Subject: Bench machine for gluing round parts

Hello,

We equip small assembly shops that bond sensor housings, caps and sleeves with two-part glue. Today people turn the part by hand under a cartridge gun, and the rings come out uneven. We need a four-axis rotary glue dispensing machine: three straight axes and one rotary, so that it can lay rings and helices round a part. We expect to sell 200 a year. It is a middle-priced machine.

Travel is 300 x 300 x 100 mm, at 500 mm/s level and 320 mm/s up and down. The rotary axis runs endlessly at up to 120 rpm. Parts have a shank of 2 to 6 mm, are up to 60 mm across and weigh up to 1 kg, with the weight close to the grip but up to 30 mm off centre. The glue goes on within 20 mm of the grip. The table must also take 5 kg of fixtures, and the head 2 kg of extra tools. The bead should repeat within 0.1 mm.

The glue mixes 1:1, needs 4 bar to flow and sets within minutes, so whatever touches mixed glue must be cheap to throw away. We want 2.5 litres of each part on hand, no pressure above 7 bar, and no drip after a bead.

If power or air fails, the head must stay up and the glue must stop. After an emergency stop, nothing may start by itself.

The bench space is 700 wide, 750 deep and 700 mm high, with the glue supply beside it. Two people carry the machine, so 45 kg at most without the glue supply. The rooms are dry and clean, with 110 to 220 V mains, 350 W at most, and shop air at 6 bar in 6 mm tube. Operators teach it with a hand-held control. Our fitters must reach the electrics without turning the machine over.

Regards,
Purchasing, assembly equipment

The designer's answer:

**What has to turn, and what has to move**

1. **Load cases.** The worst cases are a loaded table at 500 mm/s, a head with 2 kg of tools when the power fails, and a 1 kg part 30 mm off centre. That part needs 1 x 9.81 x 0.03 = 0.29 N m.

2. **The part turns, not the nozzle.** A nozzle that circles the part would twist two glue hoses and could not turn endlessly. A turning part needs no hose or lead across the joint. The rotary axis R therefore lies level on the table, along X. R alone lays a ring, and R with X lays a helix.

3. **Fixed bridge, moving table.** A moving bridge would carry about 15 kg (bridge 8, carriage 3.5, slide 1.2, tools 2). With 70 N of drive that gives 4.7 m/s². The table carries about 9.5 kg (carriage 1.5, rotary unit 2, fixtures 5, part 1), which gives 7.4 m/s² before friction. So the table runs fore and aft (Y), and the head runs across the bridge (X) and up and down (Z). The masses are estimates.

**One belt drive, used three times**

4. **Belt, not screw.** At 500 mm/s a screw of 10 mm lead turns at 3,000 rpm, where a stepper has little torque left. A 20-tooth pulley of 3 mm pitch moves 60 mm a turn, so 500 rpm is enough. At a radius of 9.55 mm, the 57 mm stepper's 1.2 N m holds 125 N; 0.67 N m running gives 70 N. One pulse of 6,400 is 0.0094 mm.

5. **Belt tension.** Each strand is drawn to 80 N, so neither goes slack even if one sheds the whole 70 N. The two strands pull 160 N on the motor's shaft. A milled stay with a flanged bearing beyond the pulley takes about two thirds of that. Plain covers would have to come off whenever a belt is retensioned, so each has two 6 mm holes through which a long key reaches the tensioner's clamp screws. Y's jack screw is turned through a hole in the front panel, Z's from below. Z's lower buffer stands over the belt's middle, clear of the key.

6. **Rails and covers.** Y has two 15 mm rails, X two 12 mm rails and Z one 15 mm rail, each with two blocks. Each saddle reaches out past its cover's edges, and risers carry the plate above it. The drive stays covered without bellows, which is enough in dry, clean rooms.

7. **Length of the Y bed.** Travel 300, saddle 106, and 12 at each end for overrun and buffer make 430 mm between the buffers' seats. The bed is 536 long.

8. **Z must not fall.** A belt does not hold itself. Slide, valve and tools weigh 31 N. A power-off brake of 0.5 N m holds 0.5 / 0.00955 = 52 N. A light spring only eases the motor.

**Holding a small part far out**

9. **Rotary drive.** A 42 mm stepper of 0.42 N m drives the spindle 2:1 by belt: 0.84 N m holding and 0.55 running, against 0.29 needed.

10. **Chuck and coupling.** A keyed 6 mm chuck sits on an arbor, joined to the spindle by a clamping disc coupling. The discs bend, so they cannot carry the overhang. A 6 mm spigot on the arbor passes through them and lies 20 mm deep in the spindle's nose. With 10 N at the jaws, 67 mm out, it sees 670 / 21.2 = 32 MPa.

11. **Bearings.** The two 6002 bearings stand 12 mm apart. The jaws are 102 mm ahead of the front one, so the part puts 10 x (102 + 12) / 12 = 95 N on it, against a static rating of about 2,800 N.

**Keeping two glues apart until the last moment**

12. **Valve.** Mixing upstream would let glue set in the valve. Two waisted 4 mm needles therefore lead the streams separately to the nose, and they first meet in a throw-away static mixer.

13. **Opening and shutting.** A 12 mm piston at 0.4 MPa pushes with 45 N against at most 21 N of spring. Both seals round the glue chamber are 4 mm, so glue pressure does not open the needle. The spring shuts it with 14 N, also without air.

14. **No drip.** After sealing, the needle rises 2.5 mm more and draws 12.6 x 2.5 = 31 mm³ back. A screw sets this from 19 to 44 mm³.

15. **Tanks.** Each glue has its own steel tank with its own regulator and a relief valve at 7 bar. The liner is 127 mm inside and 236 deep, so it holds 3.0 litres. At 7 bar the 4 mm shell sees 0.7 x 66 / 4 = 12 MPa. The lid pulls 0.7 x 16,300 / 3 = 3,800 N on each M8 bolt, or 104 MPa; its own bending between the bolts is still to be worked out.

**Frame, leads and stopping**

16. **Frame.** At 200 a year, long parts are aluminium 6063 profiles, sawn and drilled, with seats for the rails cut in one set-up. A casting would need a pattern and much more milling. The price is nine extrusion dies.

17. **Squaring the columns.** Two dowels place each column on the base. The front one sits in a reamed hole, the rear one in a slot 6 mm long, which forgives 1 mm of pitch either way.

18. **Electrics.** A bought controller, four drivers and a 24 V supply sit on a tray in the base. The stop button drops two relays in series, so drives, solenoid and brake lose current together. Releasing it starts nothing until reset is pressed.

19. **Leads and hoses.** Bridge leads climb inside the columns. One drag chain serves the head, one the rotary unit. Eight in-line plugs part these units from the base, and a ninth lies in the head. The outside hoses are fitted on site.

**How the pieces are made**

- Base sides, front panel, columns, beam, beds and slide covers: 6063 profile, sawn, milled and drilled.
- Saddles, risers, table, carriage, tool and rotary plates, and valve blocks: 6061, milled.
- Floor, tray, rear panel, decks, brackets and air box: laser-cut sheet, bent where needed.
- Spindle, arbor, needles and adjusters: stainless, turned or ground. Pistons: brass. Seats, needle bushes and nose tips: acetal.
- Tanks: mild steel, welded and painted.
- Bought: rails, motors, belts, bearings, chains, coupling, chuck, mixer, seals, air fittings, controller, drivers, supply and hand control.

**Order of assembly**

1. Join the base sides and cross members; add the Y bed and its drive.
2. Screw in the wired floor from below; add rear and front panels.
3. Build the beam on the left column. Bring each column from its side onto its dowels and bolt it.
4. Build the rotary unit on the table, and set both on the risers.
5. Hang the carriage plate, Z unit, tool plate and valve; add the air box.
6. Join the bridge's plugs and slide in the decks. Fit the Y chain, join its two plugs through the grommet, then add the rear strip.
7. Weld, paint and pressure-test the tanks.

**Check against the mail**

- Travel 300 x 300 x 100: met; 408, 430 and 228 between the buffers' seats, less 24 and saddles of 84, 106 and 104.
- 500 and 320 mm/s, 120 rpm: the ratios allow it; torque at speed to be tested.
- Part 60 mm across: met. Its top is at 264 mm, and the nozzle rises to 312.
- Shank 2 to 6 mm: met; the chuck takes 0.6 to 6.
- Glue within 20 mm of the grip: met, 27 mm. There is little more to gain, as the rotary unit's cover ends 8 mm from the table's edge.
- 1 kg, 30 mm off centre: torque met. The spigot's H7/g6 play alone can let the jaws sag by 0.024 x (67 + 10) / 20 = 0.09 mm, and bending and bearing play add to that. This can use up the 0.1 mm, so each arbor must be fitted more closely to its spindle, and the sag then tested.
- Table 5 kg, head 2 kg: met; the table still gets 7.4 m/s² before friction, and Z's drive (70 N) and brake (52 N) face 31 N. The rotary unit stands over six of the table's fixture holes, and with these alone fixtures could be screwed on only with the unit off. Four more M4 holes therefore lie in the 28 mm strip that is free on the chuck's side. A fixture there may stand 15 mm tall in the first 14 mm beside the unit, under its switch's lead, and 40 mm further out, where a 60 mm part hangs 45 mm above the table. Its weight may lie up to 60 mm past the table's edge: 5 kg then pull 49 x 60 / 18 = 163 N on the screws and press 49 x (121 + 30) / 60 = 123 N on the nearer rail, against about 5,600 N each for the yield of one M4 screw of class 8.8 and the static rating of one guide block.
- Repeat within 0.1 mm: to be tested; there are no encoders, and the keyed chuck's run-out shows in every ring. If that takes too much, a collet must replace the chuck.
- 1:1 mix: to be tested. Two regulators set it; nothing meters it. It shifts with either glue's viscosity, so unless it holds over the rooms' temperatures, each line needs a metering pump.
- Throw-away parts for mixed glue: met. When set to 44 mm³, the suck-back can draw mixed glue 44 / 6.2 = 7 mm up the 2.8 mm outlets, and in the middle of the bore up to twice as far, or 14 mm. In a plain nose, glue that sets there could cost a milled manifold. The last 16 mm of the outlets therefore lie in an acetal tip, which two pins line up and the mixer's nut clamps. At every longer pause the tip and its two O-rings are thrown away with the mixer, and the nose's face is wiped. The tip's seal is to be tested.
- 2.5 litres each: met, 3.0 to the brim; about 0.05 stays under the dip tube.
- 4 bar feed, 7 bar limit: relief valves fitted; tanks to be pressure-tested.
- No drip: to be tested with the real glue.
- Power or air failure: head held, 52 N against 31; needle shut by spring, seal friction to be tested.
- No self-start: the reset relay sees to it; its board is drawn only as a blank, so the circuit is to be tested. Without current, though, a part 30 mm off centre can swing down with its 0.29 N m: R needs a power-off brake too.
- Size: met, about 596 wide, 666 deep with the control's lead but without the mains plug, and 600 high. The plug and its lead's bend must fit in the 84 mm left, so an angled one is to be chosen.
- 45 kg: estimated at 39, to be weighed.
- Mains and 350 W: met; the 24 V circuits add up to 8.0 A, or 192 W, before losses, and 240 W at an efficiency of 0.8.
- Shop air: met; 6 mm push-in inlets.
- Endless turning: met; no lead or hose crosses the joint.
- Hand-held control: met; it is bought and hangs on the left column.
- Electrics: reached from above, with the decks drawn out backwards; the board under the Y bed only from the sides. That needs about 560 mm of room behind, which the bench space does not give, so the buyer must be asked whether the machine may be turned round for it; and the left deck must first be freed of the Y chain.
- Cost: not costed; parts and dies must be priced, and the buyer's price limit asked for.

One more weak spot: the X belt can be retensioned only with the air box's lid off, as its jack screw is reached through the box, and the Z belt only with the slide up and the mixer off. The rotary unit's belt can be retensioned only with the unit's cover off.

design.py (build123d, millimetres) builds the pieces and their assembly, and ends with product, the parts list, where each made piece names the folder of its shop programs. Its other words: bodies: what moves as one, the first standing still; joins: how the copies of a body hold; joints: a tree, each at 0 in the pose drawn; stops: copies that meet at the end of a range; loops: pins that close a linkage; couples: gears, screws, belts and cables; springs: their two ends; cables: drawn only; order: each copy with the way it comes from, and how far; show: about six seconds of the product at work; beside: lies by the product; carries: the load of its use; yearly: how many are made in a year; spec: the ratings, loads, sizes and flows of such a product; drives: what moves each axis; tools: tool points with their payload. Part 1 of 5:

FILE: design.py
"""Four-axis benchtop robot that dispenses two-part glue: X and Z on a bridge, Y and the rotary axis R on the base."""
import math
from collections import defaultdict
from contextlib import contextmanager
from functools import cache
from itertools import pairwise

from build123d import *


UP, DOWN, RIGHT, LEFT, BACK, FRONT = (0, 0, 1), (0, 0, -1), (1, 0, 0), (-1, 0, 0), (0, 1, 0), (0, -1, 0)
BOTH = (-1, 1)
CUT = Mode.SUBTRACT

# Threads
G18, G14 = 9.73, 13.16  # pipe threads G1/8 and G1/4, ISO 228
PITCH = {3: 0.5, 4: 0.7, 5: 0.8, 6: 1, 8: 1.25, G18: 0.907, G14: 1.337}
TAP_DRILL = {3: 2.5, 4: 3.3, 5: 4.2, 6: 5, 8: 6.8, G18: 8.8, G14: 11.8}
CLEAR = {3: 3.4, 4: 4.5, 5: 5.5, 6: 6.6, 8: 9}
HEAD_D, HEAD_DEPTH = {3: 6.2, 4: 7.8, 5: 9.5}, {3: 3.3, 4: 4.4, 5: 5.4}  # counterbores for ISO 4762
LEAD_IN, CLINCH_HOLE, BEARING_PRESS = 0.5, 4.2, 0.01
DOWEL_FIT, DOWEL_PROUD = (3.98, 4.02), 4.5  # a 4 mm dowel is tight in one piece, and stands so far into the other, where it slides

# Base
BASE_HALF, BASE_LENGTH, BASE_BOTTOM, BASE_TOP = 237, 560, 18, 117
SIDE_WIDTH, SLOT_Z, SLOT_MOUTH = 20, (36, 104), 7.4
SIDE_LINES, FINE_LINE = (52, *range(62, 79, 2), 88), (0.8, 0.3)  # a ribbed band between two lines; their width and depth
SIDE_PORT_X, SIDE_PORT_Z = 224, (55, 87)
LEDGE_Z, LEDGE_SCREW_X = (62, 68), 207
CROSS_Y, CROSS_WIDTH, CROSS_HEIGHT, CROSS_PITCH = (70, 450), 40, 20, 20
DECK_TOP, DECK_T, DECK_X, DECK_LENGTH = 115, 2, (51.2, 220.8), 561
FLOOR_T, FLOOR_HALF, FLOOR_SCREW_X, FLOOR_SCREW_Y = 2, 228.5, 223, (30, 197, 363, 530)
FOOT_X, FOOT_Y = 187, (28, 532)
CAP_T = 6
NOSE = [(0, 118), (-16, 118, 12), (-61, 96, 8), (-61, 76, 10), (-39, 60, 10), (-39, 22, 3), (0, 22)]  # y, z, radius
NOSE_WALL = 2.5
NOSE_PORTS = [(-18, 112), (-55, 86), (-33.5, 27.5)]
CORNER_T, CORNER_SCREW_Z = 10, (45, 97)
BUTTON_X, STOP_X, BUTTON_HOLE = (51, 93.5, 178.5), 136, 16.25
ROCKER_AT, ROCKER_HOLE, WINDOW_R = (143, 43), (25, 19), 2.6
SOCKET_AT, SOCKET_HOLE, SOCKET_PITCH = (-145, 40), (20, 11), 25  # DE-9, IEC 60807-3
REAR_T, REAR_LIP = 1.5, 22.5
REAR_SILL, STUD_NOTCH, STRIP_BOTTOM, STRIP_SCREW_X, STRIP_SCREW_Z = 110.5, (16, 101), 98, (-190, 0, 190), 103.5  # the decks slide out over the sill
INLET_AT, INLET_HOLE, INLET_PITCH = (150, 66), (28, 32), 36  # IEC 60320 C14 inlet
FAN_AT, FAN_PITCH = (-120, 66), 50

# Electrics in the base
TRAY_Z, TRAY_T, TRAY_HALF, TRAY_Y = 28, 1.5, 197, (60, 465)
TRAY_POSTS = [(x, y) for x in (-90, 90) for y in (68, 215, 455)]
SUPPLY_AT, SUPPLY_PITCH, SUPPLY_THREAD = (85, 137), (150, 50), 3  # no screw may go deeper into its case
CONTROLLER_AT, CONTROLLER_PITCH = (-118, 135), (142, 80)
DRIVER_AT, DRIVER_PITCH = {"R": (-150, 268), "Z": (-150, 395), "Y": (150, 268), "X": (150, 395)}, 112
BOARD_AT, BOARD_SIZE, BOARD_PITCH, BOARD_T, BOARD_Z = (0, 310), (110, 110), (100, 100), 1.6, 38
TERMINALS = {"supply": (34, -49), "stop": (2, -49), "reset": (-5, -35), "controller": (-28, -49), "R": (-33, 48), "Z": (-17, 48),
             "Y": (33, 48), "X": (17, 48), "fan": (47, -5), "solenoid": (-49, -32), "brake": (-49, 8)}
PLUG_Z, TERMINAL_HIGH = 42.5, 10.2
FLOOR_STUDS, REAR_STUD, FRONT_STUD = [(90, 492), (150, 490), (120, 45), (-70, 535), (70, 535)], (90, 50), (60, -14)  # earth studs
DECK_STUD = (70, 551)  # under the rear strip
TOOTHED_T, RING_LUG_T = 0.6, 0.8
LINK_PLUG, LINK_LEAD = (8.5, 36), 15  # an in-line plug with its socket, and the leads' ends from its middle; either half passes the leads' holes while their slit bushes are out
BRIDGE_PLUGS = {"X home": -168, "Z home": -156, "Z motor": -144, "brake": -132, "solenoid": -120, "X motor": 144}  # along the rear cross member
HANGING_PLUGS = {"R motor": (-76.5, 357.5, 82), "R home": (-85.5, 357.5, 82), "head": (92, 452, 546)}  # under the Y chain, and in the motor box

# Belt drive of the three slides. Each has its own frame: x along the travel, z up from the seat of a 15 mm rail.
BED_BACK, TROUGH, TROUGH_HALF, WALL_TOP, SEAT_DEPTH, SEAT_PLAY = -18, -13, 20, 15, 1, 0.2
SADDLE_Z, RISER_T, RISER_TOP = (16, 24), 8, 39
RAILS = {15: dict(high=10, pitch=40, seat=0, block=(42, 32), holes=(20, 25), gap=4, apart=56),
         12: dict(high=8, pitch=25, seat=3, block=(35, 27), holes=(15, 20), gap=3, apart=48)}  # MGN15C and MGN12C
RAIL_SINK = 4.5
OVERRUN, BUFFER_D, BUFFER_LENGTH, BUFFER_Z = 2, 10, 10, 20  # a saddle meets its buffer 2 past the travel, and has 4 more to stop in
STOP_BLOCK, STOP_SCREW_X = (22, 12), (12.5, 18.5)
MOTOR_SIDE, MOTOR_LENGTH, MOTOR_PITCH, MOTOR_PILOT, MOTOR_FLANGE = 56.4, 56, 47.14, 38.1, 5  # NEMA 23
BRAKE_D, BRAKE_LENGTH, BRAKE_HOLE = 44, 28, 47  # on the Z motor; it stands out through the back of the motor box
PULLEY_TEETH, BELT_PITCH, PULLEY_D, FLANGE_D, PULLEY_Z = 20, 3, 18.34, 23, (-6.5, 11.5)  # HTD 3M
BELT_Z, BELT_T, HUB_SCREW_Z = (-5, 10), 1.2, -10
LUG_HALF, LUG_T, LUG_BOTTOM, LUG_SCREW, CLAMP_T = 21, 12, -12, (12.5, 2.5), 2.5
CLAMP_TEETH, CLAMP_TEETH_X, CLAMP_SCREW_Z = 6, 11, (-7.5, 12.2)
SLIDER_X, SLIDER_HALF, SLIDER_TOP, SLIDER_SCREW, JACK_Z = (-22, 8), 18, -7, (-11, 13), -10
SLIDER_IN, SLIDER_OUT = 5.5, 2  # its way toward the motor, to lay the belt on, and away from it
IDLER_PITCH_D, IDLER_BEARING, IDLER_SEATS, AXLE_HEAD = 21.5, (5, 13, 4), (4, 4.2), (9, 1)  # the belt rides the idler on its teeth; 695 bearings
STAY_BEARING, STAY_FLANGE, STAY_Z, SHAFT_LENGTH = (8, 14, 4), (15.6, 0.8), (12, 14.8), 33.5  # an MF148 bears the motor's shaft beyond the pulley
STAY_X, STAY_HALF, STAY_FOOT_TOP, STAY_SCREW = (-10, 12.5, 17.5, 29), 11.5, 3, (24, 6.5)  # nose, both faces of the web, heel
AXLE_D, POST_D, POST_LENGTH, POST_GROOVE = 7, 6, 22, 14.5
SWITCH_SCREW, SWITCH_LEAD, LEAD_HOLE = 10, 16, 9  # screw and lead from the sensing spot
COVER_HALF, COVER_Z, COVER_WALL, COVER_SCREW = 34, (25, 37), 2.5, 13.25
COVER_LINE, KEY_HOLE = 23, 6  # through the key holes a belt is retensioned with its cover on
SLIDES = {  # ends of the bed, travel of the saddle and where it stands, rails, belt, motor, idler, belt lug, home dog and switch
    "Y": dict(ends=(2, 538), travel=(163, 463), at=333, size=15, rails=(-30, 30), rail=410, belt=0, motor=505, idler=29,
              saddle=(53, 61), riser=56, bolts=(-26, 26), lug=0, dog=(-34, 0), switch=129, lead=-1, hole=105),
    "X": dict(ends=(-BASE_HALF, BASE_HALF), travel=(-150, 150), at=124, size=12, rails=(-27, 27), rail=395, belt=0, motor=207, idler=-210,
              saddle=(42, 44), riser=40, bolts=(-24, 24), lug=0, dog=(0, -15), switch=-150, lead=-1, hole=-174),
    "Z": dict(ends=(0, 244), travel=(72, 172), at=126, size=15, rails=(20,), rail=210, belt=-10, motor=208, idler=27,
              saddle=(52, 44), riser=40, bolts=(-45, -15, 15, 45), lug=-3, dog=(-45, -28.5), switch=127, lead=1, hole=176)}

# Y axis and table
Y_SEAT_Z, Y_HALF, Y_COVER_Z, Y_COVER_PORT, Y_PLATE_T = 106, 51, (25, 36.5), (46.5, 32.5), 2
Y_BED_SCREW = 27
END_BLOCK_T, Y_BLOCK_TOP, Y_BLOCK_PORT, Y_BLOCK_SCREW = 10, 24, (38, 18), 31
TABLE_Z = (43, 53)
TABLE_HOLES = [(u, v) for u in (-11, 11) for v in (0, 15, 30)] + [(u, -43) for u in (-45, -32, 32, 45)]  # the last four stay free beside the rotary unit

# Bridge
COLUMN_WIDTH, COLUMN_Y, COLUMN_Z, COLUMN_WALL, COLUMN_CAP_T = 26, (460, 550), (19, 509), 4, 1
COLUMN_BOLT_Y, COLUMN_CAP_PITCH = (473, 537), 12
COLUMN_GROOVE, COLUMN_GROOVE_Y, COLUMN_LINE = (3, 0.8), 39, 4  # two grooves in each flank, and a fine line in front
COLUMN_DOWEL_Z = SIDE_PORT_Z[0]  # two dowels in the base side's lower web square each column
DOWEL_SLOT = (6, 4.04)  # long and wide: a column's front dowel sits in a reamed hole, its rear one in a slot that points at that hole
DUCT_Y, DUCT_Z, DUCT_D = 521, (77, 491), (16, 20)  # cable ways at the foot and the head of a column
X_SEAT_Y, BEAM_Z, BEAM_HALF, BEAM_BACK = 485, 465, 45, -65
BEAM_PORT, BEAM_PORT_Z = 37.5, (10, -12, -56.5)
SLEEVE_D = 7  # sleeves take the pull of the beam's screws across a hollow column
X_COVER_HALF, X_COVER_SCREW_X = 259, 253.5
HOOD_X, HOOD_T, HOOD_SCREW_X, HOOD_SCREW_Y = (126, 242), 12, (134, 216), 37  # its window leaves a hand's room at the motor's socket
X_BLOCK_SCREW = 27
CARRIAGE_T, CARRIAGE_LENGTH = 12, 170

# Head
Z_FOOT, Z_HALF, Z_CAP_T, Z_BOSS = 344, 42, 8, 8
Z_PORTS, Z_MOUNT_X, Z_MOUNT_Y = [(-38, 11), (33, -9)], (60, 105), (-28, 33)
BOX_START, BOX_BACK, BOX_WALL, BOX_PORTS, BOX_FLOOR_T, BOX_HOLE = 172, -80, 5.6, [(-34, -77.2), (14, -77.2)], 1.5, (232, 28)
SPRING_ANCHOR, SPRING_D, SPRING_WIRE = 238, 12, 1
PLATE_X, PLATE_HALF, PLATE_T = (-113.5, 58.5), 47, 8
PLATE_M5 = [(-55, -7), (-79, -7)]
PLATE_M4 = [(u, s * 30) for u in (38, 16, -6, -28, -49) for s in BOTH] + [(u, s * 27.5) for u in (-38, -105.5) for s in BOTH]
PLATE_M3 = [(u, v) for u in (-73.5, -85.5, -97.5) for v in (-6.5, 33.5)] + [(u, v) for u in (-92.5, -110) for v in (16.5, -9.5, -18)] + [(-61, -6.5)]

# Drag chains. Each has its frame at the first bent hinge: x toward the bend, y up from what the chain lies on.
CHAINS = {  # a link's sizes; links in the fixed run, hinges in the bend, links in the moving run; the end brackets' screws; height of the moving end
    "X": dict(wide=48, high=16, pitch=18.5, fixed=22, bent=6, moving=4, screws=24, top=86),
    "Y": dict(wide=27, high=14, pitch=19, fixed=8, bent=4, moving=8, screws=14, top=60)}
X_CHAIN_AT, Y_CHAIN_AT, CHAIN_SCREW, CHAIN_PLATE, CHAIN_FOOT = (201, 522), (-81, 181.5), 17.5, (10, 25), 3
CHEEK_T, CHEEK_PLAY, LINK_PIN, LINK_SPARE = 1.6, 0.1, 4, 6  # a hinge can bend 6 degrees further than it does
X_CHAIN_HOLE, Y_CHAIN_HOLE = -224, 356
HANGER_T, HANGER_SCREWS, BRACKET_T, BRACKET_SCREW_X = 2, [(-12, -66), (4, -66)], 1.5, (-7, 5)

# Rotary unit. Its frame: z along the spindle from the plate's outer face, y up.
R_AT, R_HALF, R_TOP, R_PLATE_T, R_BORE = (33, 326, 234), 36, 26, 10, 26
R_FOOT_SCREW, R_DOWEL = 22, 9
R_PILLARS, R_PILLAR_LENGTH, R_COVER_T, R_COVER_BOTTOM = [(s * 31, y) for s in BOTH for y in (21, -54)], 75, 1, -57
R_BEARING, R_BEARING_Z, R_SPACER, R_PILOT = (15, 32, 9), (-29, -17), 3, 32.04  # 6002
R_HOUSING_HALF, R_HOUSING_BACK, R_HOUSING_SCREW = 23, -31, 18
R_CENTRES, R_PULLEY_D, R_BELT_Z = 34.4, (24.96, 12.22), (-39.5, -33.5)  # 40 and 20 teeth of 2 mm pitch
R_MOTOR_Z, R_MOTOR_PLATE_T, R_MOTOR_PITCH, R_MOTOR_PILOT = -45, 3, 31, 22  # NEMA 17
R_MOTOR_PILLARS = [(s * 27, y) for s in BOTH for y in (-24, -44)]
R_NUT_Z, R_FLAT_Z, R_NOSE_D = -48, -44.5, 10
R_SWITCH_Y, R_SWITCH_PITCH, R_LEAD_HOLE = -37, 19, (-18, -56)
COUPLING_Z, COUPLING_D, FLAG_T, FLAG_PITCH, CHUCK_Z = (8, 43), 36, 1, 22, 53
SPIGOT_D, SPIGOT_PLAY, SPIGOT_Z = 6, 0.01, 3  # H7/g6: the arbor's spigot lies in the spindle's nose, so the coupling's discs are not bent
B10 = (10.09, 9.37, 14.5)  # chuck taper to DIN 238: both diameters and the length

# Valve. Heights are from the underside of the manifold. Air pushes a needle down until its waist lies in the lowest seal, and glue flows.
# Spring and air lift it again: its end plugs that seal, rises 2.5 further, and so sucks 31 mm3 back out of the mixer. Glue pressure cannot open it.
VALVE_Z, VALVE_WIDTH, VALVE_DEPTH, BORE_X, TIE_PITCH = 444, 36, 28, 8, (27, 20)
FLUID_Z, SEAL_PLATE_Z, AIR_Z, VALVE_CAP_Z, VALVE_TOP = 10, 38, 42, 69, 77
GLUE_PORT_Z, AIR_PORT_Z, VALVE_SCREW_Z = 19, (51, 73), (22, 34)
VALVE_DOWEL = (13, 23.5)
PISTON_D, PISTON_Z, HUB_D, HUB_FLATS, CYLINDER_FLOOR, CAP_GLAND = 12, (63, 68), 7, (6, 4), 47.5, 0.8  # flats: across and long
NEEDLE_D, NEEDLE_STROKE, NEEDLE_THREAD, NEEDLE_FLATS = 4, 5, 6, (3.2, 1.8)
WAIST_D, WAIST_Z, WAIST_CONE = 2, (14, 23), 2.2
VALVE_SPRING_D, VALVE_SPRING_WIRE = 11, 1
SEAT_D, SEAT_T, GLAND_D, GLAND_DEPTH, OUTLET_X, OUTLET_D = 10, 1.5, 7, 2, 3.5, 2.8
SEAT_GLAND, SEAT_CONE, CHAMBER_D, WELL = (12.6, 0.8), 5.8, 6, (7, 6.5)  # the ring round a seat; the well under it, for the needle's end
BUSH_Z, BUSH_GROOVE, WEEP_D = (27, 43.5), (5.5, 2), 1.5  # a bush stands between the glue's seal and the air's, and is vented
ADJUSTER_THREAD, ADJUSTER_KNOB = 4.4, (7, 15)  # above the cap; 1 either way sets the suck-back from 19 to 44 mm3
NOSE_THREAD, NOSE_PITCH, NOSE_LENGTH, MIXER_LENGTH, MIXER_D = 16, 1.5, 14, 148, 10.5
MIXER_BELL, NUT_THREAD = 5, 12.5
TIP_LENGTH, TIP_GLAND, TIP_PIN_Y = 16, (5.1, 0.8), 5  # the throw-away tip between nose and mixer; sucked-back glue reaches 14 up its outlets

# Air box. Its frame: z out from the left column, x to the front, y up.
AIR_AT, AIR_SIZE, AIR_T, AIR_PILLAR = (505, 422), (94, 172), 1.2, 65
AIR_CONTROL_Z, GAUGE_Y, THROTTLE_Y, REGULATOR_Y = 35, 43, 0, -43.5
AIR_PILLAR_Y, SOLENOID_AT, SOLENOID_PITCH, SOLENOID_HOLE = (-75, 50), (-24, -12), 28, (-24, 56)
AIR_TOP_PORTS = [(-5, 24), (-5, 50)]
EXTENSION_LENGTH, TWIN_PITCH = 24, 10  # the regulator's inlet is led out through the floor; its outlet has two branches

# Pendant. It hangs by its handle on a hooked peg on the left column, and lies aslant on the peg's back rest.
PENDANT_X, PENDANT_LEAN, PENDANT_LENGTH, PENDANT_T, PENDANT_R = -239, 17, 171, 26, 5.5
HANDLE_HIGH, HANDLE_BAR, HANDLE_NOTCH, HANDLE_T, PLUG_LENGTH, PLUG_TIP = 18, 5, 1.5, 8, 31, 7.5
PEG_Z, PEG_T, PEG_REACH, PEG_LIP = 323, 1.5, 15, (8, 10)  # the lip: wide and high
PEG_TONGUE, PEG_STEPS, PEG_KNEE, PEG_REST = 20, (-5, 5), 19, (48, 125)  # heights where the strip narrows; the back rest: wide and long
PEG_SCREWS = [(-16, -10.5), (-6, -10.5)]

# Tanks
TANK_D, TANK_WALL, TANK_HEIGHT = 140, 4, 252
TANK_SEAT, TANK_FLOOR_T, TANK_BEVEL = (133.4, 10), 8, 5  # the floor lies against the shoulder of a bored seat, and is bevelled for its weld
LINER_D, LINER_WALL, LINER_HEIGHT = 129, 1, 237
LID_Z, LID_T, LID_D, EAR_R, EAR_WIDTH, PORT_R = 251, 10, 156, 97, 30, 51
GROOVE_D, GROOVE_DEPTH, GASKET_D, GASKET_T = (126, 144), 3.5, (125, 143.5), 3  # the gasket is stretched into its groove
DIP_D, DIP_WALL, DIP_LENGTH = 18, 2.5, 236
BOLT_R, PIN_Z, LUG_GAP, TANK_LUG_T, SPLIT_PIN_Z = 83, 209, 10, 4, 1.2
TANKS = [dict(at=(381, 349), turn=93, eyes=8, regulator=-102, vent=10), dict(at=(-364, 274), turn=223, eyes=-66, regulator=28, vent=110)]

# Sizes that follow
INNER_HALF, NOSE_HALF, COLUMN_OUT = BASE_HALF - SIDE_WIDTH, BASE_HALF - CAP_T, BASE_HALF + COLUMN_WIDTH
COLUMN_MID, TRAY_TOP, FRONT_Y = sum(COLUMN_Y) / 2, TRAY_Z + TRAY_T, NOSE[4][0]
SLOPE = math.degrees(math.atan2(NOSE[1][1] - NOSE[2][1], NOSE[1][0] - NOSE[2][0]))
Z_SEAT_Y = X_SEAT_Y - RISER_TOP - CARRIAGE_T + BED_BACK
R_BOTTOM = Y_SEAT_Z + TABLE_Z[1] - R_AT[2]
SPRING_LENGTH = SPRING_ANCHOR - SLIDES["Z"]["at"] - SLIDES["Z"]["dog"][0] - POST_D
REGULATOR_X = AIR_SIZE[0] / 2 - AIR_T - 15
HUB_Z, WEEP_Z = CYLINDER_FLOOR + NEEDLE_STROKE, (SEAL_PLATE_Z + AIR_Z) / 2
WORLD = Location()
FRAME = {"Y": Plane((0, 0, Y_SEAT_Z), BACK, UP).location,
         "X": Plane((0, X_SEAT_Y, BEAM_Z), RIGHT, FRONT).location,
         "Z": Plane((SLIDES["X"]["at"], Z_SEAT_Y, Z_FOOT), UP, FRONT).location}
SADDLE = {axis: FRAME[axis] * Pos(s["at"], 0, 0) for axis, s in SLIDES.items()}
CHAIN_FRAME = {"X": Plane((*X_CHAIN_AT, BEAM_Z + BEAM_HALF), RIGHT, FRONT).location, "Y": Plane((*Y_CHAIN_AT, DECK_TOP), FRONT, LEFT).location}
DESK = Pos(0, (NOSE[1][0] + NOSE[2][0]) / 2, (NOSE[1][1] + NOSE[2][1]) / 2) * Rot(SLOPE, 0, 0)
FASCIA = Plane((0, FRONT_Y, 0), RIGHT, FRONT).location
REAR = Plane((0, BASE_LENGTH + REAR_T, 0), RIGHT, FRONT).location
EARTHS = {  # each stud's place on the far face of its sheet, the sheet's thickness, and the angles of its lugs
    "mains": (Pos(*FLOOR_STUDS[0], BASE_BOTTOM), FLOOR_T, (0,)),
    "floor, rear": (Pos(*FLOOR_STUDS[1], BASE_BOTTOM), FLOOR_T, (90, 0)),
    "floor, front": (Pos(*FLOOR_STUDS[2], BASE_BOTTOM), FLOOR_T, (180,)),
    "floor, left": (Pos(*FLOOR_STUDS[3], BASE_BOTTOM), FLOOR_T, (-90,)),
    "floor, right": (Pos(*FLOOR_STUDS[4], BASE_BOTTOM), FLOOR_T, (-90,)),
    "left deck": (Plane((-DECK_STUD[0], DECK_STUD[1], DECK_TOP), FRONT, DOWN).location, DECK_T, (0,)),
    "right deck": (Plane((*DECK_STUD, DECK_TOP), FRONT, DOWN).location, DECK_T, (0,)),
    "rear panel": (REAR * Pos(*REAR_STUD), REAR_T, (0,)),
    "front panel": (Pos(*FRONT_STUD, NOSE[-1][1]), NOSE_WALL, (90,))}
ROTARY = Plane(R_AT, BACK, RIGHT).location
VALVE = Pos(SLIDES["X"]["at"], Z_SEAT_Y - RISER_TOP - PLATE_T - VALVE_DEPTH / 2, VALVE_Z)
AIR = Plane((-COLUMN_OUT, *AIR_AT), FRONT, LEFT).location
PEG = Plane((PENDANT_X, COLUMN_Y[0], PEG_Z), RIGHT, FRONT).location
LEAN = math.radians(PENDANT_LEAN)
HANDLE_Y = COLUMN_Y[0] - PEG_T - (PENDANT_T - HANDLE_T) / 2 / math.cos(LEAN) + PEG_KNEE * math.tan(LEAN)  # where the handle's edge lies on the tongue
PENDANT = Pos(PENDANT_X, HANDLE_Y, PEG_Z) * Rot(-PENDANT_LEAN, 0, 0) * Pos(0, -HANDLE_T / 2, HANDLE_BAR - HANDLE_HIGH - PENDANT_LENGTH)


# ---------------------------------------------------------------- features

def pair(half):
    return (-half, half)


def grid(xs, ys, zs):
    """Every point with one of these x, y and z."""
    xs, ys, zs = (v if isinstance(v, (tuple, list)) else (v,) for v in (xs, ys, zs))
    return [(x, y, z) for x in xs for y in ys for z in zs]


def about(middle, pitch):
    return (middle - pitch / 2, middle + pitch / 2)


def level(points, z):
    return [(x, y, z) for x, y in points]


def end_on(points, x):
    return [(x, y, z) for y, z in points]


def spot(frame, point):
    return tuple(round(v, 4) for v in (frame * Pos(*point)).position)


def heading(frame, way):
    return tuple(round(v, 6) for v in (frame * Pos(*way)).position - frame.position)


def rect(xs, ys, r=0):
    return [(xs[0], ys[0], r), (xs[1], ys[0], r), (xs[1], ys[1], r), (xs[0], ys[1], r)]


def flipped(points):
    return [(-p[0], *p[1:]) for p in reversed(points)]


def vees(x, ys, size):
    """Corners of V grooves of a width and depth in an edge that runs up along y at x."""
    wide, deep = size
    return [p for y in ys for p in ((x, y - wide / 2), (x - deep, y), (x, y + wide / 2))]


def outline(corners, *voids):
    """A sketch from corners (x, y) or (x, y, radius), less its voids."""
    with BuildSketch() as sketch:
        for ring in (corners, *voids):
            Polygon(*[p[:2] for p in ring], align=None, mode=Mode.ADD if ring is corners else CUT)
        for x, y, r in [p for ring in (corners, *voids) for p in ring if len(p) > 2 and p[2]]:
            fillet(sketch.vertices().sort_by_distance((x, y, 0))[0], r)
    return sketch.sketch


def prism(sketch, span, plane=Plane.XY, mode=Mode.ADD):
    extrude(plane.offset(span[0]) * sketch, span[1] - span[0], dir=plane.z_dir, mode=mode)


def block(xs, ys, zs, r=0, mode=Mode.ADD):
    prism(outline(rect(xs, ys, r)), zs, mode=mode)


def turned(profile, points=((0, 0, 0),), way=UP, mode=Mode.ADD):
    """Revolves a profile of (diameter, length) about the given way at each point."""
    body = Solid.revolve(Face(Wire.make_polygon([(d / 2, 0, z) for d, z in profile])), 360, Axis.Z)
    add([Plane(p, z_dir=way).location * body for p in points], mode=mode)


def rod(d, span, at=(0, 0, 0), way=UP, mode=Mode.ADD):
    turned([(0, span[0]), (d, span[0]), (d, span[1]), (0, span[1])], [at], way, mode)


def ring(bore, d, span):
    turned([(bore, span[0]), (d, span[0]), (d, span[1]), (bore, span[1])])


def hexagon(flats, span, plane=Plane.XY, mode=Mode.ADD):
    with BuildSketch() as sketch:
        RegularPolygon(flats / 2, 6, major_radius=False)
    prism(sketch.sketch, span, plane, mode)


def flutes(d, width, count, span, plane=Plane.XY):
    """Round grooves spaced evenly on a diameter."""
    with BuildSketch() as sketch:
        with PolarLocations(d / 2, count, 180 / count):
            Circle(width / 2)
    prism(sketch.sketch, span, plane, CUT)


def slots(points, length, width, span, angle=0, plane=Plane.XY):
    with BuildSketch() as sketch:
        with Locations(*[p[:2] for p in points]):
            SlotOverall(length, width, rotation=angle)
    prism(sketch.sketch, span, plane, CUT)


def drilled(points, way, d, depth, blind=False):
    turned([(0, 0), (d, 0), (d, depth), (0, depth + 0.3 * d * blind)], points, way, CUT)


def tapped(points, way, d, depth):
    """Blind threads; the tap drill goes two pitches deeper."""
    core, end = TAP_DRILL[d], depth + 2 * PITCH[d]
    turned([(0, 0), (d, 0), (d, depth), (core, depth), (core, end), (0, end + 0.3 * core)], points, way, CUT)


def stepped(points, way, wide, step, d, depth):
    turned([(0, 0), (wide, 0), (wide, step), (d, step), (d, depth), (0, depth)], points, way, CUT)


def lead_in(points, way, d):
    turned([(0, 0), (d + 2 * LEAD_IN, 0), (d, LEAD_IN), (0, LEAD_IN)], points, way, CUT)


def counterbored(points, way, size, depth):
    stepped(points, way, HEAD_D[size], HEAD_DEPTH[size], CLEAR[size], depth)


def countersunk(points, way, size, depth):
    d, mouth = CLEAR[size], 2.24 * size
    turned([(0, 0), (mouth, 0), (d, (mouth - d) / 2), (d, depth), (0, depth)], points, way, CUT)


def flange(way, reach, span, height, t):
    """Folds a flange up from a sheet that lies on z = 0, with an inside radius of t. Its outer face is at reach along way."""
    section = outline([(reach - 3 * t, 0), (reach, 0, 2 * t), (reach, height), (reach - t, height), (reach - t, t, t), (reach - 3 * t, t)])
    plane = Plane((0, 0, 0), way, Vector(way).cross(Vector(UP)))
    prism(section, sorted(v * sum(plane.z_dir) for v in span), plane)


# ---------------------------------------------------------------- base

def side_section():
    """Hollow profile with two T-slots outside, and a deck groove, a ledge and a floor rebate inside."""
    lip, inner, deck = SLOT_MOUTH / 2, -SIDE_WIDTH, DECK_TOP - DECK_T
    lower, upper = ([(x, z + dz) for x, dz in ((0, -lip), (-2, -lip), (-2, -6.5), (-7, -6.5), (-7, 6.5), (-2, 6.5), (-2, lip), (0, lip))] for z in SLOT_Z)
    groove = [(inner, DECK_TOP + 0.2), (inner + 4, DECK_TOP + 0.2), (inner + 4, deck), (inner, deck)]
    ledge = [(inner, LEDGE_Z[1]), (inner - 18, LEDGE_Z[1], 1), (inner - 18, LEDGE_Z[0], 1), (inner, LEDGE_Z[0], 1)]
    rebate = [(inner, BASE_BOTTOM + FLOOR_T), (-8, BASE_BOTTOM + FLOOR_T), (-8, BASE_BOTTOM)]
    voids = [[(-17, 28), (-10, 28), (-10, 45.5, 1), (-3, 45.5, 1), (-3, 51, 1), (-17, 51, 1)], rect((-17, -3), (59, 83), 1),
             [(-17, 91, 1), (-3, 91, 1), (-3, 95, 1), (-10, 95, 1), (-10, 110, 1), (-17, 110, 1)]]
    return outline([(0, BASE_BOTTOM, 1), *lower, *vees(0, SIDE_LINES, FINE_LINE), *upper, (0, BASE_TOP, 2), (inner, BASE_TOP), *groove, *ledge, *rebate], *voids)


def make_base_side(hand):
    with BuildPart() as p:
        prism(side_section(), (-BASE_LENGTH, 0), Plane.XZ)
        tapped(grid(SIDE_PORT_X - BASE_HALF, 0, SIDE_PORT_Z), BACK, 4, 12)
        tapped(grid(SIDE_PORT_X - BASE_HALF, BASE_LENGTH, SIDE_PORT_Z), FRONT, 4, 12)
        drilled(grid(FLOOR_SCREW_X - BASE_HALF, FLOOR_SCREW_Y, BASE_BOTTOM + FLOOR_T), UP, 4, 8)
        drilled(grid(LEDGE_SCREW_X - BASE_HALF, cross_screw_y(), LEDGE_Z[0]), UP, CLEAR[6], 6)
        drilled([(0, DUCT_Y, DUCT_Z[0])], LEFT, DUCT_D[0], SIDE_WIDTH)
        drilled(grid(0, COLUMN_BOLT_Y, COLUMN_DOWEL_Z), LEFT, DOWEL_FIT[0], 9, blind=True)
        if hand < 0:
            mirror(about=Plane.YZ, mode=Mode.REPLACE)
    return p.part


def cross_screw_y():
    return [v for y in CROSS_Y for v in about(y, CROSS_PITCH)]


def make_cross_member():
    with BuildPart() as p:
        block(pair(INNER_HALF - 0.5), pair(CROSS_WIDTH / 2), (0, CROSS_HEIGHT))
        tapped(grid(pair(LEDGE_SCREW_X), about(0, CROSS_PITCH), 0), UP, 6, 13)
        drilled(grid(pair(Y_BED_SCREW), about(0, CROSS_PITCH), 0), UP, CLEAR[5], CROSS_HEIGHT)
    return p.part


def make_corner_block():
    half = NOSE_HALF - SIDE_PORT_X
    with BuildPart() as p:
        block(pair(half), (-CORNER_T, 0), (CORNER_SCREW_Z[0] - 7, CORNER_SCREW_Z[1] + 7))
        drilled(grid(0, -CORNER_T, SIDE_PORT_Z), BACK, CLEAR[4], CORNER_T)
        drilled(grid(half, -CORNER_T / 2, CORNER_SCREW_Z), LEFT, 3, 2 * half)
    return p.part


def nose_section():
    """Open profile with a sloping desk, three screw bosses and a lip that stops the decks."""
    inside = [(0, 24.5), (-29.5, 24.5, 1), (-29.5, 31.5, 2), (-36.5, 31.5, 1), (-36.5, 61.3, 12), (-58.5, 77.3, 3), (-58.5, 82, 1), (-51, 82, 2), (-51, 90, 2),
              (-58.5, 90, 1), (-58.5, 94.44, 3), (-22, 112.28, 1), (-22, 108, 2), (-14, 108, 2), (-14, 115.5, 1), (-2.5, 115.5, 1), (-2.5, 112), (0, 112)]
    return outline(NOSE + inside)


def make_front_panel():
    with BuildPart() as p:
        prism(nose_section(), pair(NOSE_HALF), Plane.YZ)
        drilled([spot(DESK, (x, 0, 1)) for x in (*BUTTON_X, STOP_X)], heading(DESK, DOWN), BUTTON_HOLE, 5)
        for (x, z), (wide, high) in ((ROCKER_AT, ROCKER_HOLE), (SOCKET_AT, SOCKET_HOLE)):
            prism(outline(rect(about(x, wide), about(z, high), WINDOW_R)), (-FRONT_Y - NOSE_WALL, -FRONT_Y), Plane.XZ, CUT)
        drilled(grid(about(SOCKET_AT[0], SOCKET_PITCH), FRONT_Y, SOCKET_AT[1]), BACK, 3.1, NOSE_WALL)
        drilled([(*FRONT_STUD, NOSE[-1][1])], UP, 4, NOSE_WALL)
        drilled([(0, NOSE[2][0], Y_SEAT_Z + JACK_Z)], BACK, KEY_HOLE, 15)  # for the key of the Y belt's jack screw
        for side in BOTH:
            tapped(end_on(NOSE_PORTS, side * NOSE_HALF), (-side, 0, 0), 3, 11)
    return p.part


def cap_screws():
    return NOSE_PORTS + [(-CORNER_T / 2, z) for z in CORNER_SCREW_Z]


def make_end_cap(hand):
    proud = [(0, 1), (0, 1), (-1, 0.5), (-1, -0.5), (-1, -0.5), (-1, -1), (0, -1)]
    with BuildPart() as p:
        prism(outline([(c[0] + dy, c[1] + dz, *c[2:]) for c, (dy, dz) in zip(NOSE, proud)]), sorted((0, hand * CAP_T)), Plane.YZ)
        countersunk(end_on(cap_screws(), hand * CAP_T), (-hand, 0, 0), 3, CAP_T)
    return p.part


def make_deck(hand):
    with BuildPart() as p:
        block(sorted(hand * x for x in DECK_X), (0.2, DECK_LENGTH), (0, DECK_T))
        drilled([(hand * DECK_STUD[0], DECK_STUD[1], 0)], UP, 4, DECK_T)
        if hand < 0:
            drilled([(Y_CHAIN_AT[0], Y_CHAIN_HOLE, 0)], UP, 18, DECK_T)
            drilled([(x, y, 0) for x, y, _ in chain_seats("Y", False)], UP, CLINCH_HOLE, DECK_T)
    return p.part


def make_floor():
    with BuildPart() as p:
        block(pair(FLOOR_HALF), (0.5, BASE_LENGTH - 0.5), (0, FLOOR_T), 2)
        drilled(grid(pair(FLOOR_SCREW_X), FLOOR_SCREW_Y, 0), UP, CLEAR[4], FLOOR_T)
        drilled(grid(pair(FOOT_X), FOOT_Y, 0), UP, CLEAR[8], FLOOR_T)
        drilled(level(TRAY_POSTS, 0), UP, CLINCH_HOLE, FLOOR_T)
        drilled(level(FLOOR_STUDS, 0), UP, 4, FLOOR_T)
        slots(grid(list(range(-100, 101, 10)), 34, 0), 36, 4, (0, FLOOR_T), 90)  # air inlet
    return p.part


def unit_screws(z):
    """Of the controller and the drivers."""
    return pattern(CONTROLLER_AT, CONTROLLER_PITCH, z) + [(x, v, z) for x, y in DRIVER_AT.values() for v in about(y, DRIVER_PITCH)]


def pattern(at, pitch, z):
    return grid(about(at[0], pitch[0]), about(at[1], pitch[1]), z)


def make_tray():
    with BuildPart() as p:
        block(pair(TRAY_HALF), TRAY_Y, (0, TRAY_T), 4)
        drilled(level(TRAY_POSTS, 0), UP, CLEAR[3], TRAY_T)
        drilled(pattern(SUPPLY_AT, SUPPLY_PITCH, 0), UP, CLEAR[4], TRAY_T)
        drilled(pattern(BOARD_AT, BOARD_PITCH, 0) + unit_screws(0), UP, CLINCH_HOLE, TRAY_T)
    return p.part


def make_rear_panel():
    edge, (a, b), low = DECK_X[1] + 0.7, about(DECK_STUD[0], STUD_NOTCH[0]), STUD_NOTCH[1]
    half = [(BASE_HALF, BASE_BOTTOM, 1), (BASE_HALF, BASE_TOP, 2), (edge, BASE_TOP, 1), (edge, REAR_SILL, 1), (b, REAR_SILL, 1), (b, low, 2), (a, low, 2), (a, REAR_SILL, 1)]
    with BuildPart() as p:
        prism(outline(half + flipped(half)), (0, REAR_T))
        drilled(grid(STRIP_SCREW_X, STRIP_SCREW_Z, 0), UP, CLINCH_HOLE, REAR_T)
        drilled(grid(pair(SIDE_PORT_X), SIDE_PORT_Z, 0) + pattern(FAN_AT, (FAN_PITCH, FAN_PITCH), 0), UP, CLEAR[4], REAR_T)
        drilled(grid(about(INLET_AT[0], INLET_PITCH), INLET_AT[1], 0), UP, CLEAR[3], REAR_T)
        drilled([(*REAR_STUD, 0)], UP, 4, REAR_T)
        block(about(INLET_AT[0], INLET_HOLE[0]), about(INLET_AT[1], INLET_HOLE[1]), (0, REAR_T), 2, CUT)
        for rise, length in ((3.5, 56), (10.5, 52), (17.5, 42), (24.5, 28)):  # fan grille
            slots(grid(FAN_AT[0], about(FAN_AT[1], 2 * rise), 0), length, 4, (0, REAR_T))
    return p.part


def make_rear_strip():
    """Shuts both decks in. With it off they slide out backwards and lay the electrics open."""
    half = INNER_HALF - 0.5
    with BuildPart() as p:
        block(pair(half), (STRIP_BOTTOM, BASE_TOP - 2 * REAR_T), (0, REAR_T))
        flange(BACK, BASE_TOP, pair(half), REAR_LIP, REAR_T)
        drilled(grid(STRIP_SCREW_X, STRIP_SCREW_Z, 0), UP, CLEAR[3], REAR_T)
    return p.part


def make_board():
    with BuildPart() as p:
        block(about(0, BOARD_SIZE[0]), about(0, BOARD_SIZE[1]), (0, BOARD_T))
        drilled(pattern((0, 0), BOARD_PITCH, 0), UP, 3.2, BOARD_T)
    return p.part


# ---------------------------------------------------------------- what the three slides share

def rail_holes(axis):
    """Along a rail, from its middle."""
    s = SLIDES[axis]
    pitch = RAILS[s["size"]]["pitch"]
    count = (s["rail"] - 20) // pitch + 1
    return [pitch * (k - (count - 1) / 2) for k in range(count)]


def rail_screws(axis, z):
    s = SLIDES[axis]
    return grid([sum(s["travel"]) / 2 + x for x in rail_holes(axis)], s["rails"], z)


def buffer_seats(axis):
    """Along a slide, the two faces that carry its buffers."""
    s = SLIDES[axis]
    return [end + side * (s["saddle"][0] + OVERRUN + BUFFER_LENGTH) for side, end in zip(BOTH, s["travel"])]


def motor_screws(axis, z):
    return pattern((SLIDES[axis]["motor"], SLIDES[axis]["belt"]), (MOTOR_PITCH, MOTOR_PITCH), z)


def slider_screws(axis, z):
    return grid(SLIDES[axis]["idler"] + SLIDER_SCREW[0], about(SLIDES[axis]["belt"], 2 * SLIDER_SCREW[1]), z)


def stay_screws(z, at=(0, 0)):
    return grid(at[0] + STAY_SCREW[0], about(at[1], 2 * STAY_SCREW[1]), z)


def belt_teeth(axis):
    """From the pitch line round pulley and idler, less the gap between the two end teeth in the lug."""
    path = 2 * (SLIDES[axis]["motor"] - SLIDES[axis]["idler"]) + (PULLEY_TEETH * BELT_PITCH + math.pi * IDLER_PITCH_D) / 2
    gap = 2 * CLAMP_TEETH_X - (CLAMP_TEETH - 1) * BELT_PITCH
    return round((path - gap) / BELT_PITCH) + 1


def switch_screw(axis, z):
    s = SLIDES[axis]
    return [(s["switch"] + s["lead"] * SWITCH_SCREW, s["dog"][1], z)]


def block_screws(axis, z):
    rail = RAILS[SLIDES[axis]["size"]]
    return [p for x in about(0, rail["apart"]) for y in SLIDES[axis]["rails"] for p in pattern((x, y), rail["holes"], z)]


def riser_screws(axis, z):
    return grid(SLIDES[axis]["bolts"], pair(SLIDES[axis]["riser"]), z)


def riser_dowels(axis, z):
    return grid(0, pair(SLIDES[axis]["riser"]), z)


def dowel_seats(points, way):
    drilled(points, way, DOWEL_FIT[1], DOWEL_PROUD + 1)


def drive_seats(axis):
    """Rail seats with their shoulders, the motor's pilot, and the holes of rails, shaft stay, tensioner and switch."""
    s, floor = SLIDES[axis], TROUGH - BED_BACK
    seat = RAILS[s["size"]]["seat"]
    for y in s["rails"]:
        block(s["ends"], about(y, s["size"] + SEAT_PLAY), (seat, seat + SEAT_DEPTH), mode=CUT)
    tapped(rail_screws(axis, seat), DOWN, 3, 8)
    drilled([(s["motor"], s["belt"], BED_BACK)], UP, MOTOR_PILOT + 0.1, floor)
    for screw in motor_screws(axis, BED_BACK):
        if axis == "Z" and screw[1] < s["belt"]:
            drilled([screw], UP, 4, floor)
        else:
            tapped([screw], UP, 4, 8.5)
    drilled(slider_screws(axis, TROUGH) + stay_screws(TROUGH, (s["motor"], s["belt"])), DOWN, 4, floor)
    drilled(switch_screw(axis, TROUGH), DOWN, 3, floor)
    drilled([(s["hole"], s["dog"][1], TROUGH)], DOWN, LEAD_HOLE, floor)


def make_saddle(axis):
    s, top, t = SLIDES[axis], SADDLE_Z[1], SADDLE_Z[1] - SADDLE_Z[0]
    with BuildPart() as p:
        block(pair(s["saddle"][0]), pair(s["saddle"][1]), SADDLE_Z)
        counterbored(block_screws(axis, top) + [(*s["dog"], top)], DOWN, 3, t)
        counterbored(grid(about(s["lug"], 2 * LUG_SCREW[0]), s["belt"] + LUG_SCREW[1], top), DOWN, 4, t)
        drilled(riser_screws(axis, top), DOWN, 4, t)
        drilled(riser_dowels(axis, top), DOWN, DOWEL_FIT[1], t)
    return p.part


def make_riser(axis):
    s, top = SLIDES[axis], TABLE_Z[0] if axis == "Y" else RISER_TOP
    with BuildPart() as p:
        block(pair(s["saddle"][0]), pair(RISER_T / 2), (0, top - SADDLE_Z[1]))
        drilled(grid(s["bolts"], 0, 0), UP, CLEAR[4], top - SADDLE_Z[1])
        drilled([(0, 0, 0)], UP, DOWEL_FIT[0], top - SADDLE_Z[1])
    return p.part


def make_belt_lug():
    """Its grooves take six teeth of each belt end."""
    face = PULLEY_D / 2
    with BuildPart() as p:
        block(pair(LUG_HALF), (face - LUG_T, face), (LUG_BOTTOM, SADDLE_Z[0]))
        with BuildSketch(Plane.XZ.offset(-face)):
            with Locations(*[(x, sum(BELT_Z) / 2) for x in pair(CLAMP_TEETH_X)]), GridLocations(BELT_PITCH, 0, CLAMP_TEETH, 1):
                SlotOverall(17.5, 2.2, rotation=90)
        extrude(amount=1.2, mode=CUT)
        drilled(grid(0, face, CLAMP_SCREW_Z), FRONT, 3, LUG_T)
        tapped(grid(pair(LUG_SCREW[0]), LUG_SCREW[1], SADDLE_Z[0]), DOWN, 4, 10)
    return p.part


def make_belt_clamp():
    with BuildPart() as p:
        block(pair(LUG_HALF), (LUG_BOTTOM, SADDLE_Z[0] - 0.2), (0, CLAMP_T), 2)
        drilled(grid(0, CLAMP_SCREW_Z, 0), UP, CLEAR[3], CLAMP_T)
    return p.part


def make_shaft_stay():
    """Stands in the trough behind the pulley and reaches over it; its bearing takes two thirds of the belt's pull off the motor."""
    nose, front, back, heel = STAY_X
    with BuildPart() as p:
        block((nose, back), pair(STAY_HALF), STAY_Z)
        block((front, back), pair(STAY_HALF), (STAY_FOOT_TOP, STAY_Z[0]))
        block((front, heel), pair(STAY_HALF), (TROUGH, STAY_FOOT_TOP))
        rod(STAY_BEARING[1] - BEARING_PRESS, STAY_Z, mode=CUT)
        lead_in([(0, 0, STAY_Z[1])], DOWN, STAY_BEARING[1] - BEARING_PRESS)
        counterbored(stay_screws(STAY_FOOT_TOP), DOWN, 4, STAY_FOOT_TOP - TROUGH)
    return p.part


def make_idler_slider():
    with BuildPart() as p:
        block(SLIDER_X, pair(SLIDER_HALF), (TROUGH, SLIDER_TOP), 2)
        slots(grid(SLIDER_SCREW[0] + (SLIDER_OUT - SLIDER_IN) / 2, pair(SLIDER_SCREW[1]), 0), SLIDER_IN + SLIDER_OUT + CLEAR[4], CLEAR[4], (TROUGH, SLIDER_TOP))
        stepped([(0, 0, TROUGH)], UP, AXLE_HEAD[0] + 0.5, AXLE_HEAD[1] + 0.2, AXLE_D, SLIDER_TOP - TROUGH)
        tapped([(SLIDER_X[0], 0, JACK_Z)], RIGHT, 3, 13)
    return p.part


def make_idler_axle():
    """Pressed in from below up to its head. The bearings slip on, and the journal ends short of them, so that the screw clamps their inner rings."""
    seat, journal, top, foot = AXLE_D + 0.03, IDLER_BEARING[0] - 0.01, PULLEY_Z[1] - 0.3, TROUGH + 0.2
    with BuildPart() as p:
        turned([(0, foot), (AXLE_HEAD[0], foot), (AXLE_HEAD[0], foot + AXLE_HEAD[1]), (seat, foot + AXLE_HEAD[1]), (seat, PULLEY_Z[0] - 0.5), (seat - 0.4, PULLEY_Z[0]),
                (journal, PULLEY_Z[0]), (journal, top - 0.3), (journal - 0.6, top), (0, top)])
        tapped([(0, 0, top)], DOWN, 3, 7)
    return p.part


def make_idler():
    (a, b), d = PULLEY_Z, IDLER_BEARING[1]
    with BuildPart() as p:
        turned([(11, a), (FLANGE_D, a), (FLANGE_D, a + 1), (PULLEY_D, a + 1), (PULLEY_D, b - 1), (FLANGE_D, b - 1), (FLANGE_D, b), (11, b)])
        for z, way, depth in zip(PULLEY_Z, (UP, DOWN), IDLER_SEATS):  # the upper bearing stops on the spacer, clear of its seat's floor
            turned([(0, 0), (d + 0.6, 0), (d - BEARING_PRESS, 0.3), (d - BEARING_PRESS, depth), (0, depth)], [(0, 0, z)], way, CUT)
    return p.part


def make_post():
    """Steel dog for a home switch; on Z, two of them also take the spring's hooks."""
    a, b = about(POST_GROOVE, 2)
    with BuildPart() as p:
        turned([(0, 0), (POST_D, 0), (POST_D, a), (4.5, a), (4.5, b), (POST_D, b), (POST_D, POST_LENGTH - 0.4), (POST_D - 0.8, POST_LENGTH), (0, POST_LENGTH)])
        tapped([(0, 0, 0)], UP, 3, 7)
    return p.part


def chain_angles(axis, travel=0):
    """How far each hinge of a drag chain is bent, from the fixed end; the bend rolls at half the slide's speed."""
    c = CHAINS[axis]
    first = c["fixed"] + travel * sum(heading(CHAIN_FRAME[axis], RIGHT)) / 2 / c["pitch"]
    return [180 / c["bent"] * max(0, min(1, k - first + 1, first + c["bent"] - k)) for k in range(1, c["fixed"] + c["bent"] + c["moving"] - 1)]


def chain_hinges(axis):
    """The hinges from the first that the travel lifts to the moving end."""
    s = SLIDES[axis]
    bent = [k for end in s["travel"] for k, angle in enumerate(chain_angles(axis, end - s["at"]), 1) if angle]
    return range(min(bent), len(chain_angles(axis)) + 1)


def chain_links(axis):
    c = CHAINS[axis]
    links = [CHAIN_FRAME[axis] * Pos(-c["fixed"] * c["pitch"], c["high"] / 2)]
    for angle in chain_angles(axis):
        links.append(links[-1] * Pos(c["pitch"], 0) * Rot(0, 0, angle))
    return links

def chain_screws(axis, moving):
    """In an end bracket, on the face that it is screwed to."""
    c = CHAINS[axis]
    rise = c["high"] / 2 + c["pitch"] / math.tan(math.pi / 2 / c["bent"])
    return grid(*((CHAIN_SCREW, rise - c["top"]) if moving else (c["pitch"] - CHAIN_SCREW, -c["high"] / 2)), about(0, c["screws"]))


def chain_seats(axis, moving, frame=WORLD):
    """The same places, in another frame."""
    return [spot(frame.inverse() * chain_links(axis)[-moving], p) for p in chain_screws(axis, moving)]


def cover_section():
    (back, front), t = COVER_Z, COVER_WALL
    half = [(COVER_HALF - 6, front - t, 2), (COVER_HALF - t, front - 6, 2), (COVER_HALF - t, back), (COVER_HALF, back), (COVER_HALF, front - 5, 3), (COVER_HALF - 5, front, 3)]
    half += [(y, z) for z, y in reversed(vees(front, [COVER_LINE], FINE_LINE))]
    return outline(half + flipped(half))


def make_cover(axis, ends, screw_x):
    with BuildPart() as p:
        prism(cover_section(), ends, Plane.YZ)
        drilled(grid(screw_x, pair(COVER_SCREW), COVER_Z[1]), DOWN, CLEAR[3], COVER_WALL)
        drilled(slider_screws(axis, COVER_Z[1]), DOWN, KEY_HOLE, COVER_WALL)
    return p.part


# ---------------------------------------------------------------- Y axis

def y_bed_section():
    deck, lip = DECK_TOP - DECK_T - Y_SEAT_Z, DECK_TOP + 0.2 - Y_SEAT_Z
    groove = [(Y_HALF, deck - 2.5), (Y_HALF + 6, deck - 2.5), (Y_HALF + 6, deck), (Y_HALF, deck), (Y_HALF, lip), (Y_HALF + 2, lip), (Y_HALF + 2, lip + 2), (Y_HALF, lip + 2)]
    half = [(Y_HALF, BED_BACK, 1), *groove, (Y_HALF, WALL_TOP, 1), (Y_HALF - 4, WALL_TOP), (Y_HALF - 4, SEAT_DEPTH), (TROUGH_HALF, SEAT_DEPTH), (TROUGH_HALF, TROUGH)]
    void = rect((35, Y_HALF - 4), (BED_BACK + 4, -4), 1)
    return outline(half + flipped(half), void, flipped(void))


def y_block_x():
    """One block behind each end plate, and one for the front buffer."""
    a, b = SLIDES["Y"]["ends"]
    return (a + END_BLOCK_T / 2, buffer_seats("Y")[0] - END_BLOCK_T / 2, b - END_BLOCK_T / 2)


def make_y_bed():
    with BuildPart() as p:
        prism(y_bed_section(), SLIDES["Y"]["ends"], Plane.YZ)
        drive_seats("Y")
        tapped(grid(cross_screw_y(), pair(Y_BED_SCREW), BED_BACK), UP, 5, 11.5)
        tapped(grid(y_block_x(), pair(Y_BLOCK_SCREW), 0), DOWN, 4, 8.5)
    return p.part


def make_y_end_block():
    """Bridges the belt's trough."""
    half = [(TROUGH_HALF, 13, 6.5), (TROUGH_HALF, SEAT_DEPTH), (Y_HALF - 5, SEAT_DEPTH), (Y_HALF - 5, Y_BLOCK_TOP)]
    with BuildPart() as p:
        prism(outline(half + flipped(half)), pair(END_BLOCK_T / 2), Plane.YZ)
        drilled(grid(0, pair(Y_BLOCK_SCREW), Y_BLOCK_TOP), DOWN, CLEAR[4], Y_BLOCK_TOP)
        drilled(grid(END_BLOCK_T / 2, pair(Y_BLOCK_PORT[0]), Y_BLOCK_PORT[1]) + [(END_BLOCK_T / 2, 0, BUFFER_Z)], LEFT, 4, END_BLOCK_T)
    return p.part


def y_cover_section():
    low, top = Y_COVER_Z
    half = [(Y_HALF - 8.5, top - 2.5, 1), (Y_HALF - 8.5, top - 8, 1), (Y_HALF - 2.5, top - 8), (Y_HALF - 2.5, low), (Y_HALF, low), (Y_HALF, top, 1.5)]
    return outline(half + flipped(half))


def make_y_cover():
    with BuildPart() as p:
        prism(y_cover_section(), SLIDES["Y"]["ends"], Plane.YZ)
        drilled(slider_screws("Y", Y_COVER_Z[1]), DOWN, KEY_HOLE, COVER_WALL)
        for x, way in zip(SLIDES["Y"]["ends"], (RIGHT, LEFT)):
            tapped(grid(x, pair(Y_COVER_PORT[0]), Y_COVER_PORT[1]), way, 3, 8)
    return p.part


def make_y_end_plate():
    with BuildPart() as p:
        block(pair(Y_HALF), (BED_BACK + 1, Y_COVER_Z[1]), (0, Y_PLATE_T), 1.5)
        drilled(grid(pair(Y_COVER_PORT[0]), Y_COVER_PORT[1], 0) + [(0, JACK_Z, 0)], UP, CLEAR[3], Y_PLATE_T)
        drilled(grid(pair(Y_BLOCK_PORT[0]), Y_BLOCK_PORT[1], 0), UP, CLEAR[4], Y_PLATE_T)
    return p.part


def under_r_plate(half, z):
    return grid(about(R_AT[1] - SLIDES["Y"]["at"], 2 * half), R_PLATE_T / 2 - R_AT[0], z)


def make_table():
    (long, wide), t = SLIDES["Y"]["saddle"], TABLE_Z[1] - TABLE_Z[0]
    with BuildPart() as p:
        block(pair(long), pair(wide), TABLE_Z)
        counterbored(riser_screws("Y", TABLE_Z[1]), DOWN, 4, t)
        dowel_seats(riser_dowels("Y", TABLE_Z[0]), UP)
        counterbored(under_r_plate(R_FOOT_SCREW, TABLE_Z[0]), UP, 5, t)
        drilled(level(TABLE_HOLES, TABLE_Z[1]), DOWN, 4, t)
        drilled(under_r_plate(R_DOWEL, TABLE_Z[1]), DOWN, DOWEL_FIT[0], t)
        tapped(grid(BRACKET_SCREW_X, wide, sum(TABLE_Z) / 2), FRONT, 3, 8)
    return p.part


def make_chain_bracket():
    """Lies on the Y chain's moving end; its flange is screwed to the table's edge."""
    reach, drop = -Y_CHAIN_AT[0] - SLIDES["Y"]["saddle"][1], DECK_TOP + CHAINS["Y"]["top"] + BRACKET_T - Y_SEAT_Z - sum(TABLE_Z) / 2
    with BuildPart() as p:
        block((-14, reach - 2 * BRACKET_T), pair(11), (0, BRACKET_T))
        flange(RIGHT, reach, pair(11), drop + 4.5, BRACKET_T)
        drilled(grid(about(0, CHAINS["Y"]["screws"]), 0, 0), UP, CLEAR[3], BRACKET_T)
        drilled(grid(reach, about(0, BRACKET_SCREW_X[1] - BRACKET_SCREW_X[0]), drop), LEFT, CLEAR[3], BRACKET_T)
    return p.part


# ---------------------------------------------------------------- bridge

def column_section():
    (front, rear), wall, wide = about(0, COLUMN_Y[1] - COLUMN_Y[0]), COLUMN_WALL, COLUMN_WIDTH / 2
    half = [(wide, front, 2.5), *vees(wide, pair(COLUMN_GROOVE_Y), COLUMN_GROOVE), (wide, rear, 2.5)]
    line = [(x, -y) for y, x in vees(rear, [COLUMN_LINE], FINE_LINE)]
    return outline(half + flipped(half) + line, rect(pair(wide - wall), (front + wall, -3), 1), rect(pair(wide - wall), (3, rear - wall), 1))


def make_column(hand):
    """Built as the right one, about the middle of its section."""
    out, front, wall = COLUMN_WIDTH / 2, COLUMN_Y[0] - COLUMN_MID, COLUMN_WALL
    bolts = [y - COLUMN_MID for y in COLUMN_BOLT_Y]
    ports = [X_SEAT_Y - z - COLUMN_MID for z in BEAM_PORT_Z], about(BEAM_Z, 2 * BEAM_PORT)
    with BuildPart() as p:
        prism(column_section(), COLUMN_Z)
        drilled(grid(out, bolts, SLOT_Z), LEFT, 12, wall)
        drilled(grid(-out, bolts, SLOT_Z), RIGHT, CLEAR[6], wall)
        drilled([(-out, bolts[0], COLUMN_DOWEL_Z)], RIGHT, DOWEL_FIT[1], wall)
        slots([(bolts[1], COLUMN_DOWEL_Z)], *DOWEL_SLOT, (-out, wall - out), plane=Plane.YZ)
        countersunk(grid(out, *ports), LEFT, 4, wall)
        drilled(grid(-out, *ports), RIGHT, SLEEVE_D, wall)
        for z, d in zip(DUCT_Z, DUCT_D):
            drilled([(-out, DUCT_Y - COLUMN_MID, z)], RIGHT, d, wall)
        drilled(grid(X_COVER_SCREW_X - BASE_HALF - out, front, about(BEAM_Z, 2 * COVER_SCREW)), BACK, 3, wall)
        tapped(grid(about(0, COLUMN_CAP_PITCH), 0, COLUMN_Z[1]), DOWN, 3, 7)
        if hand < 0:
            jack = X_SEAT_Y - JACK_Z - COLUMN_MID
            drilled([(out, jack, BEAM_Z)], LEFT, 7, wall)
            drilled([(out, -SOLENOID_HOLE[0], AIR_AT[1] + SOLENOID_HOLE[1])], LEFT, LEAD_HOLE, wall)
            drilled([(-out, jack, BEAM_Z)], RIGHT, CLEAR[3], wall)
            drilled(grid(out, -SOLENOID_AT[0], about(AIR_AT[1] + SOLENOID_AT[1], SOLENOID_PITCH)), LEFT, 3, wall)
            tapped(grid(out, 0, [AIR_AT[1] + y for y in AIR_PILLAR_Y]), LEFT, 4, 8)
            drilled([(-PENDANT_X - x - BASE_HALF - out, front, PEG_Z + z) for x, z in PEG_SCREWS], BACK, 3, wall)
            mirror(about=Plane.YZ, mode=Mode.REPLACE)
    return p.part
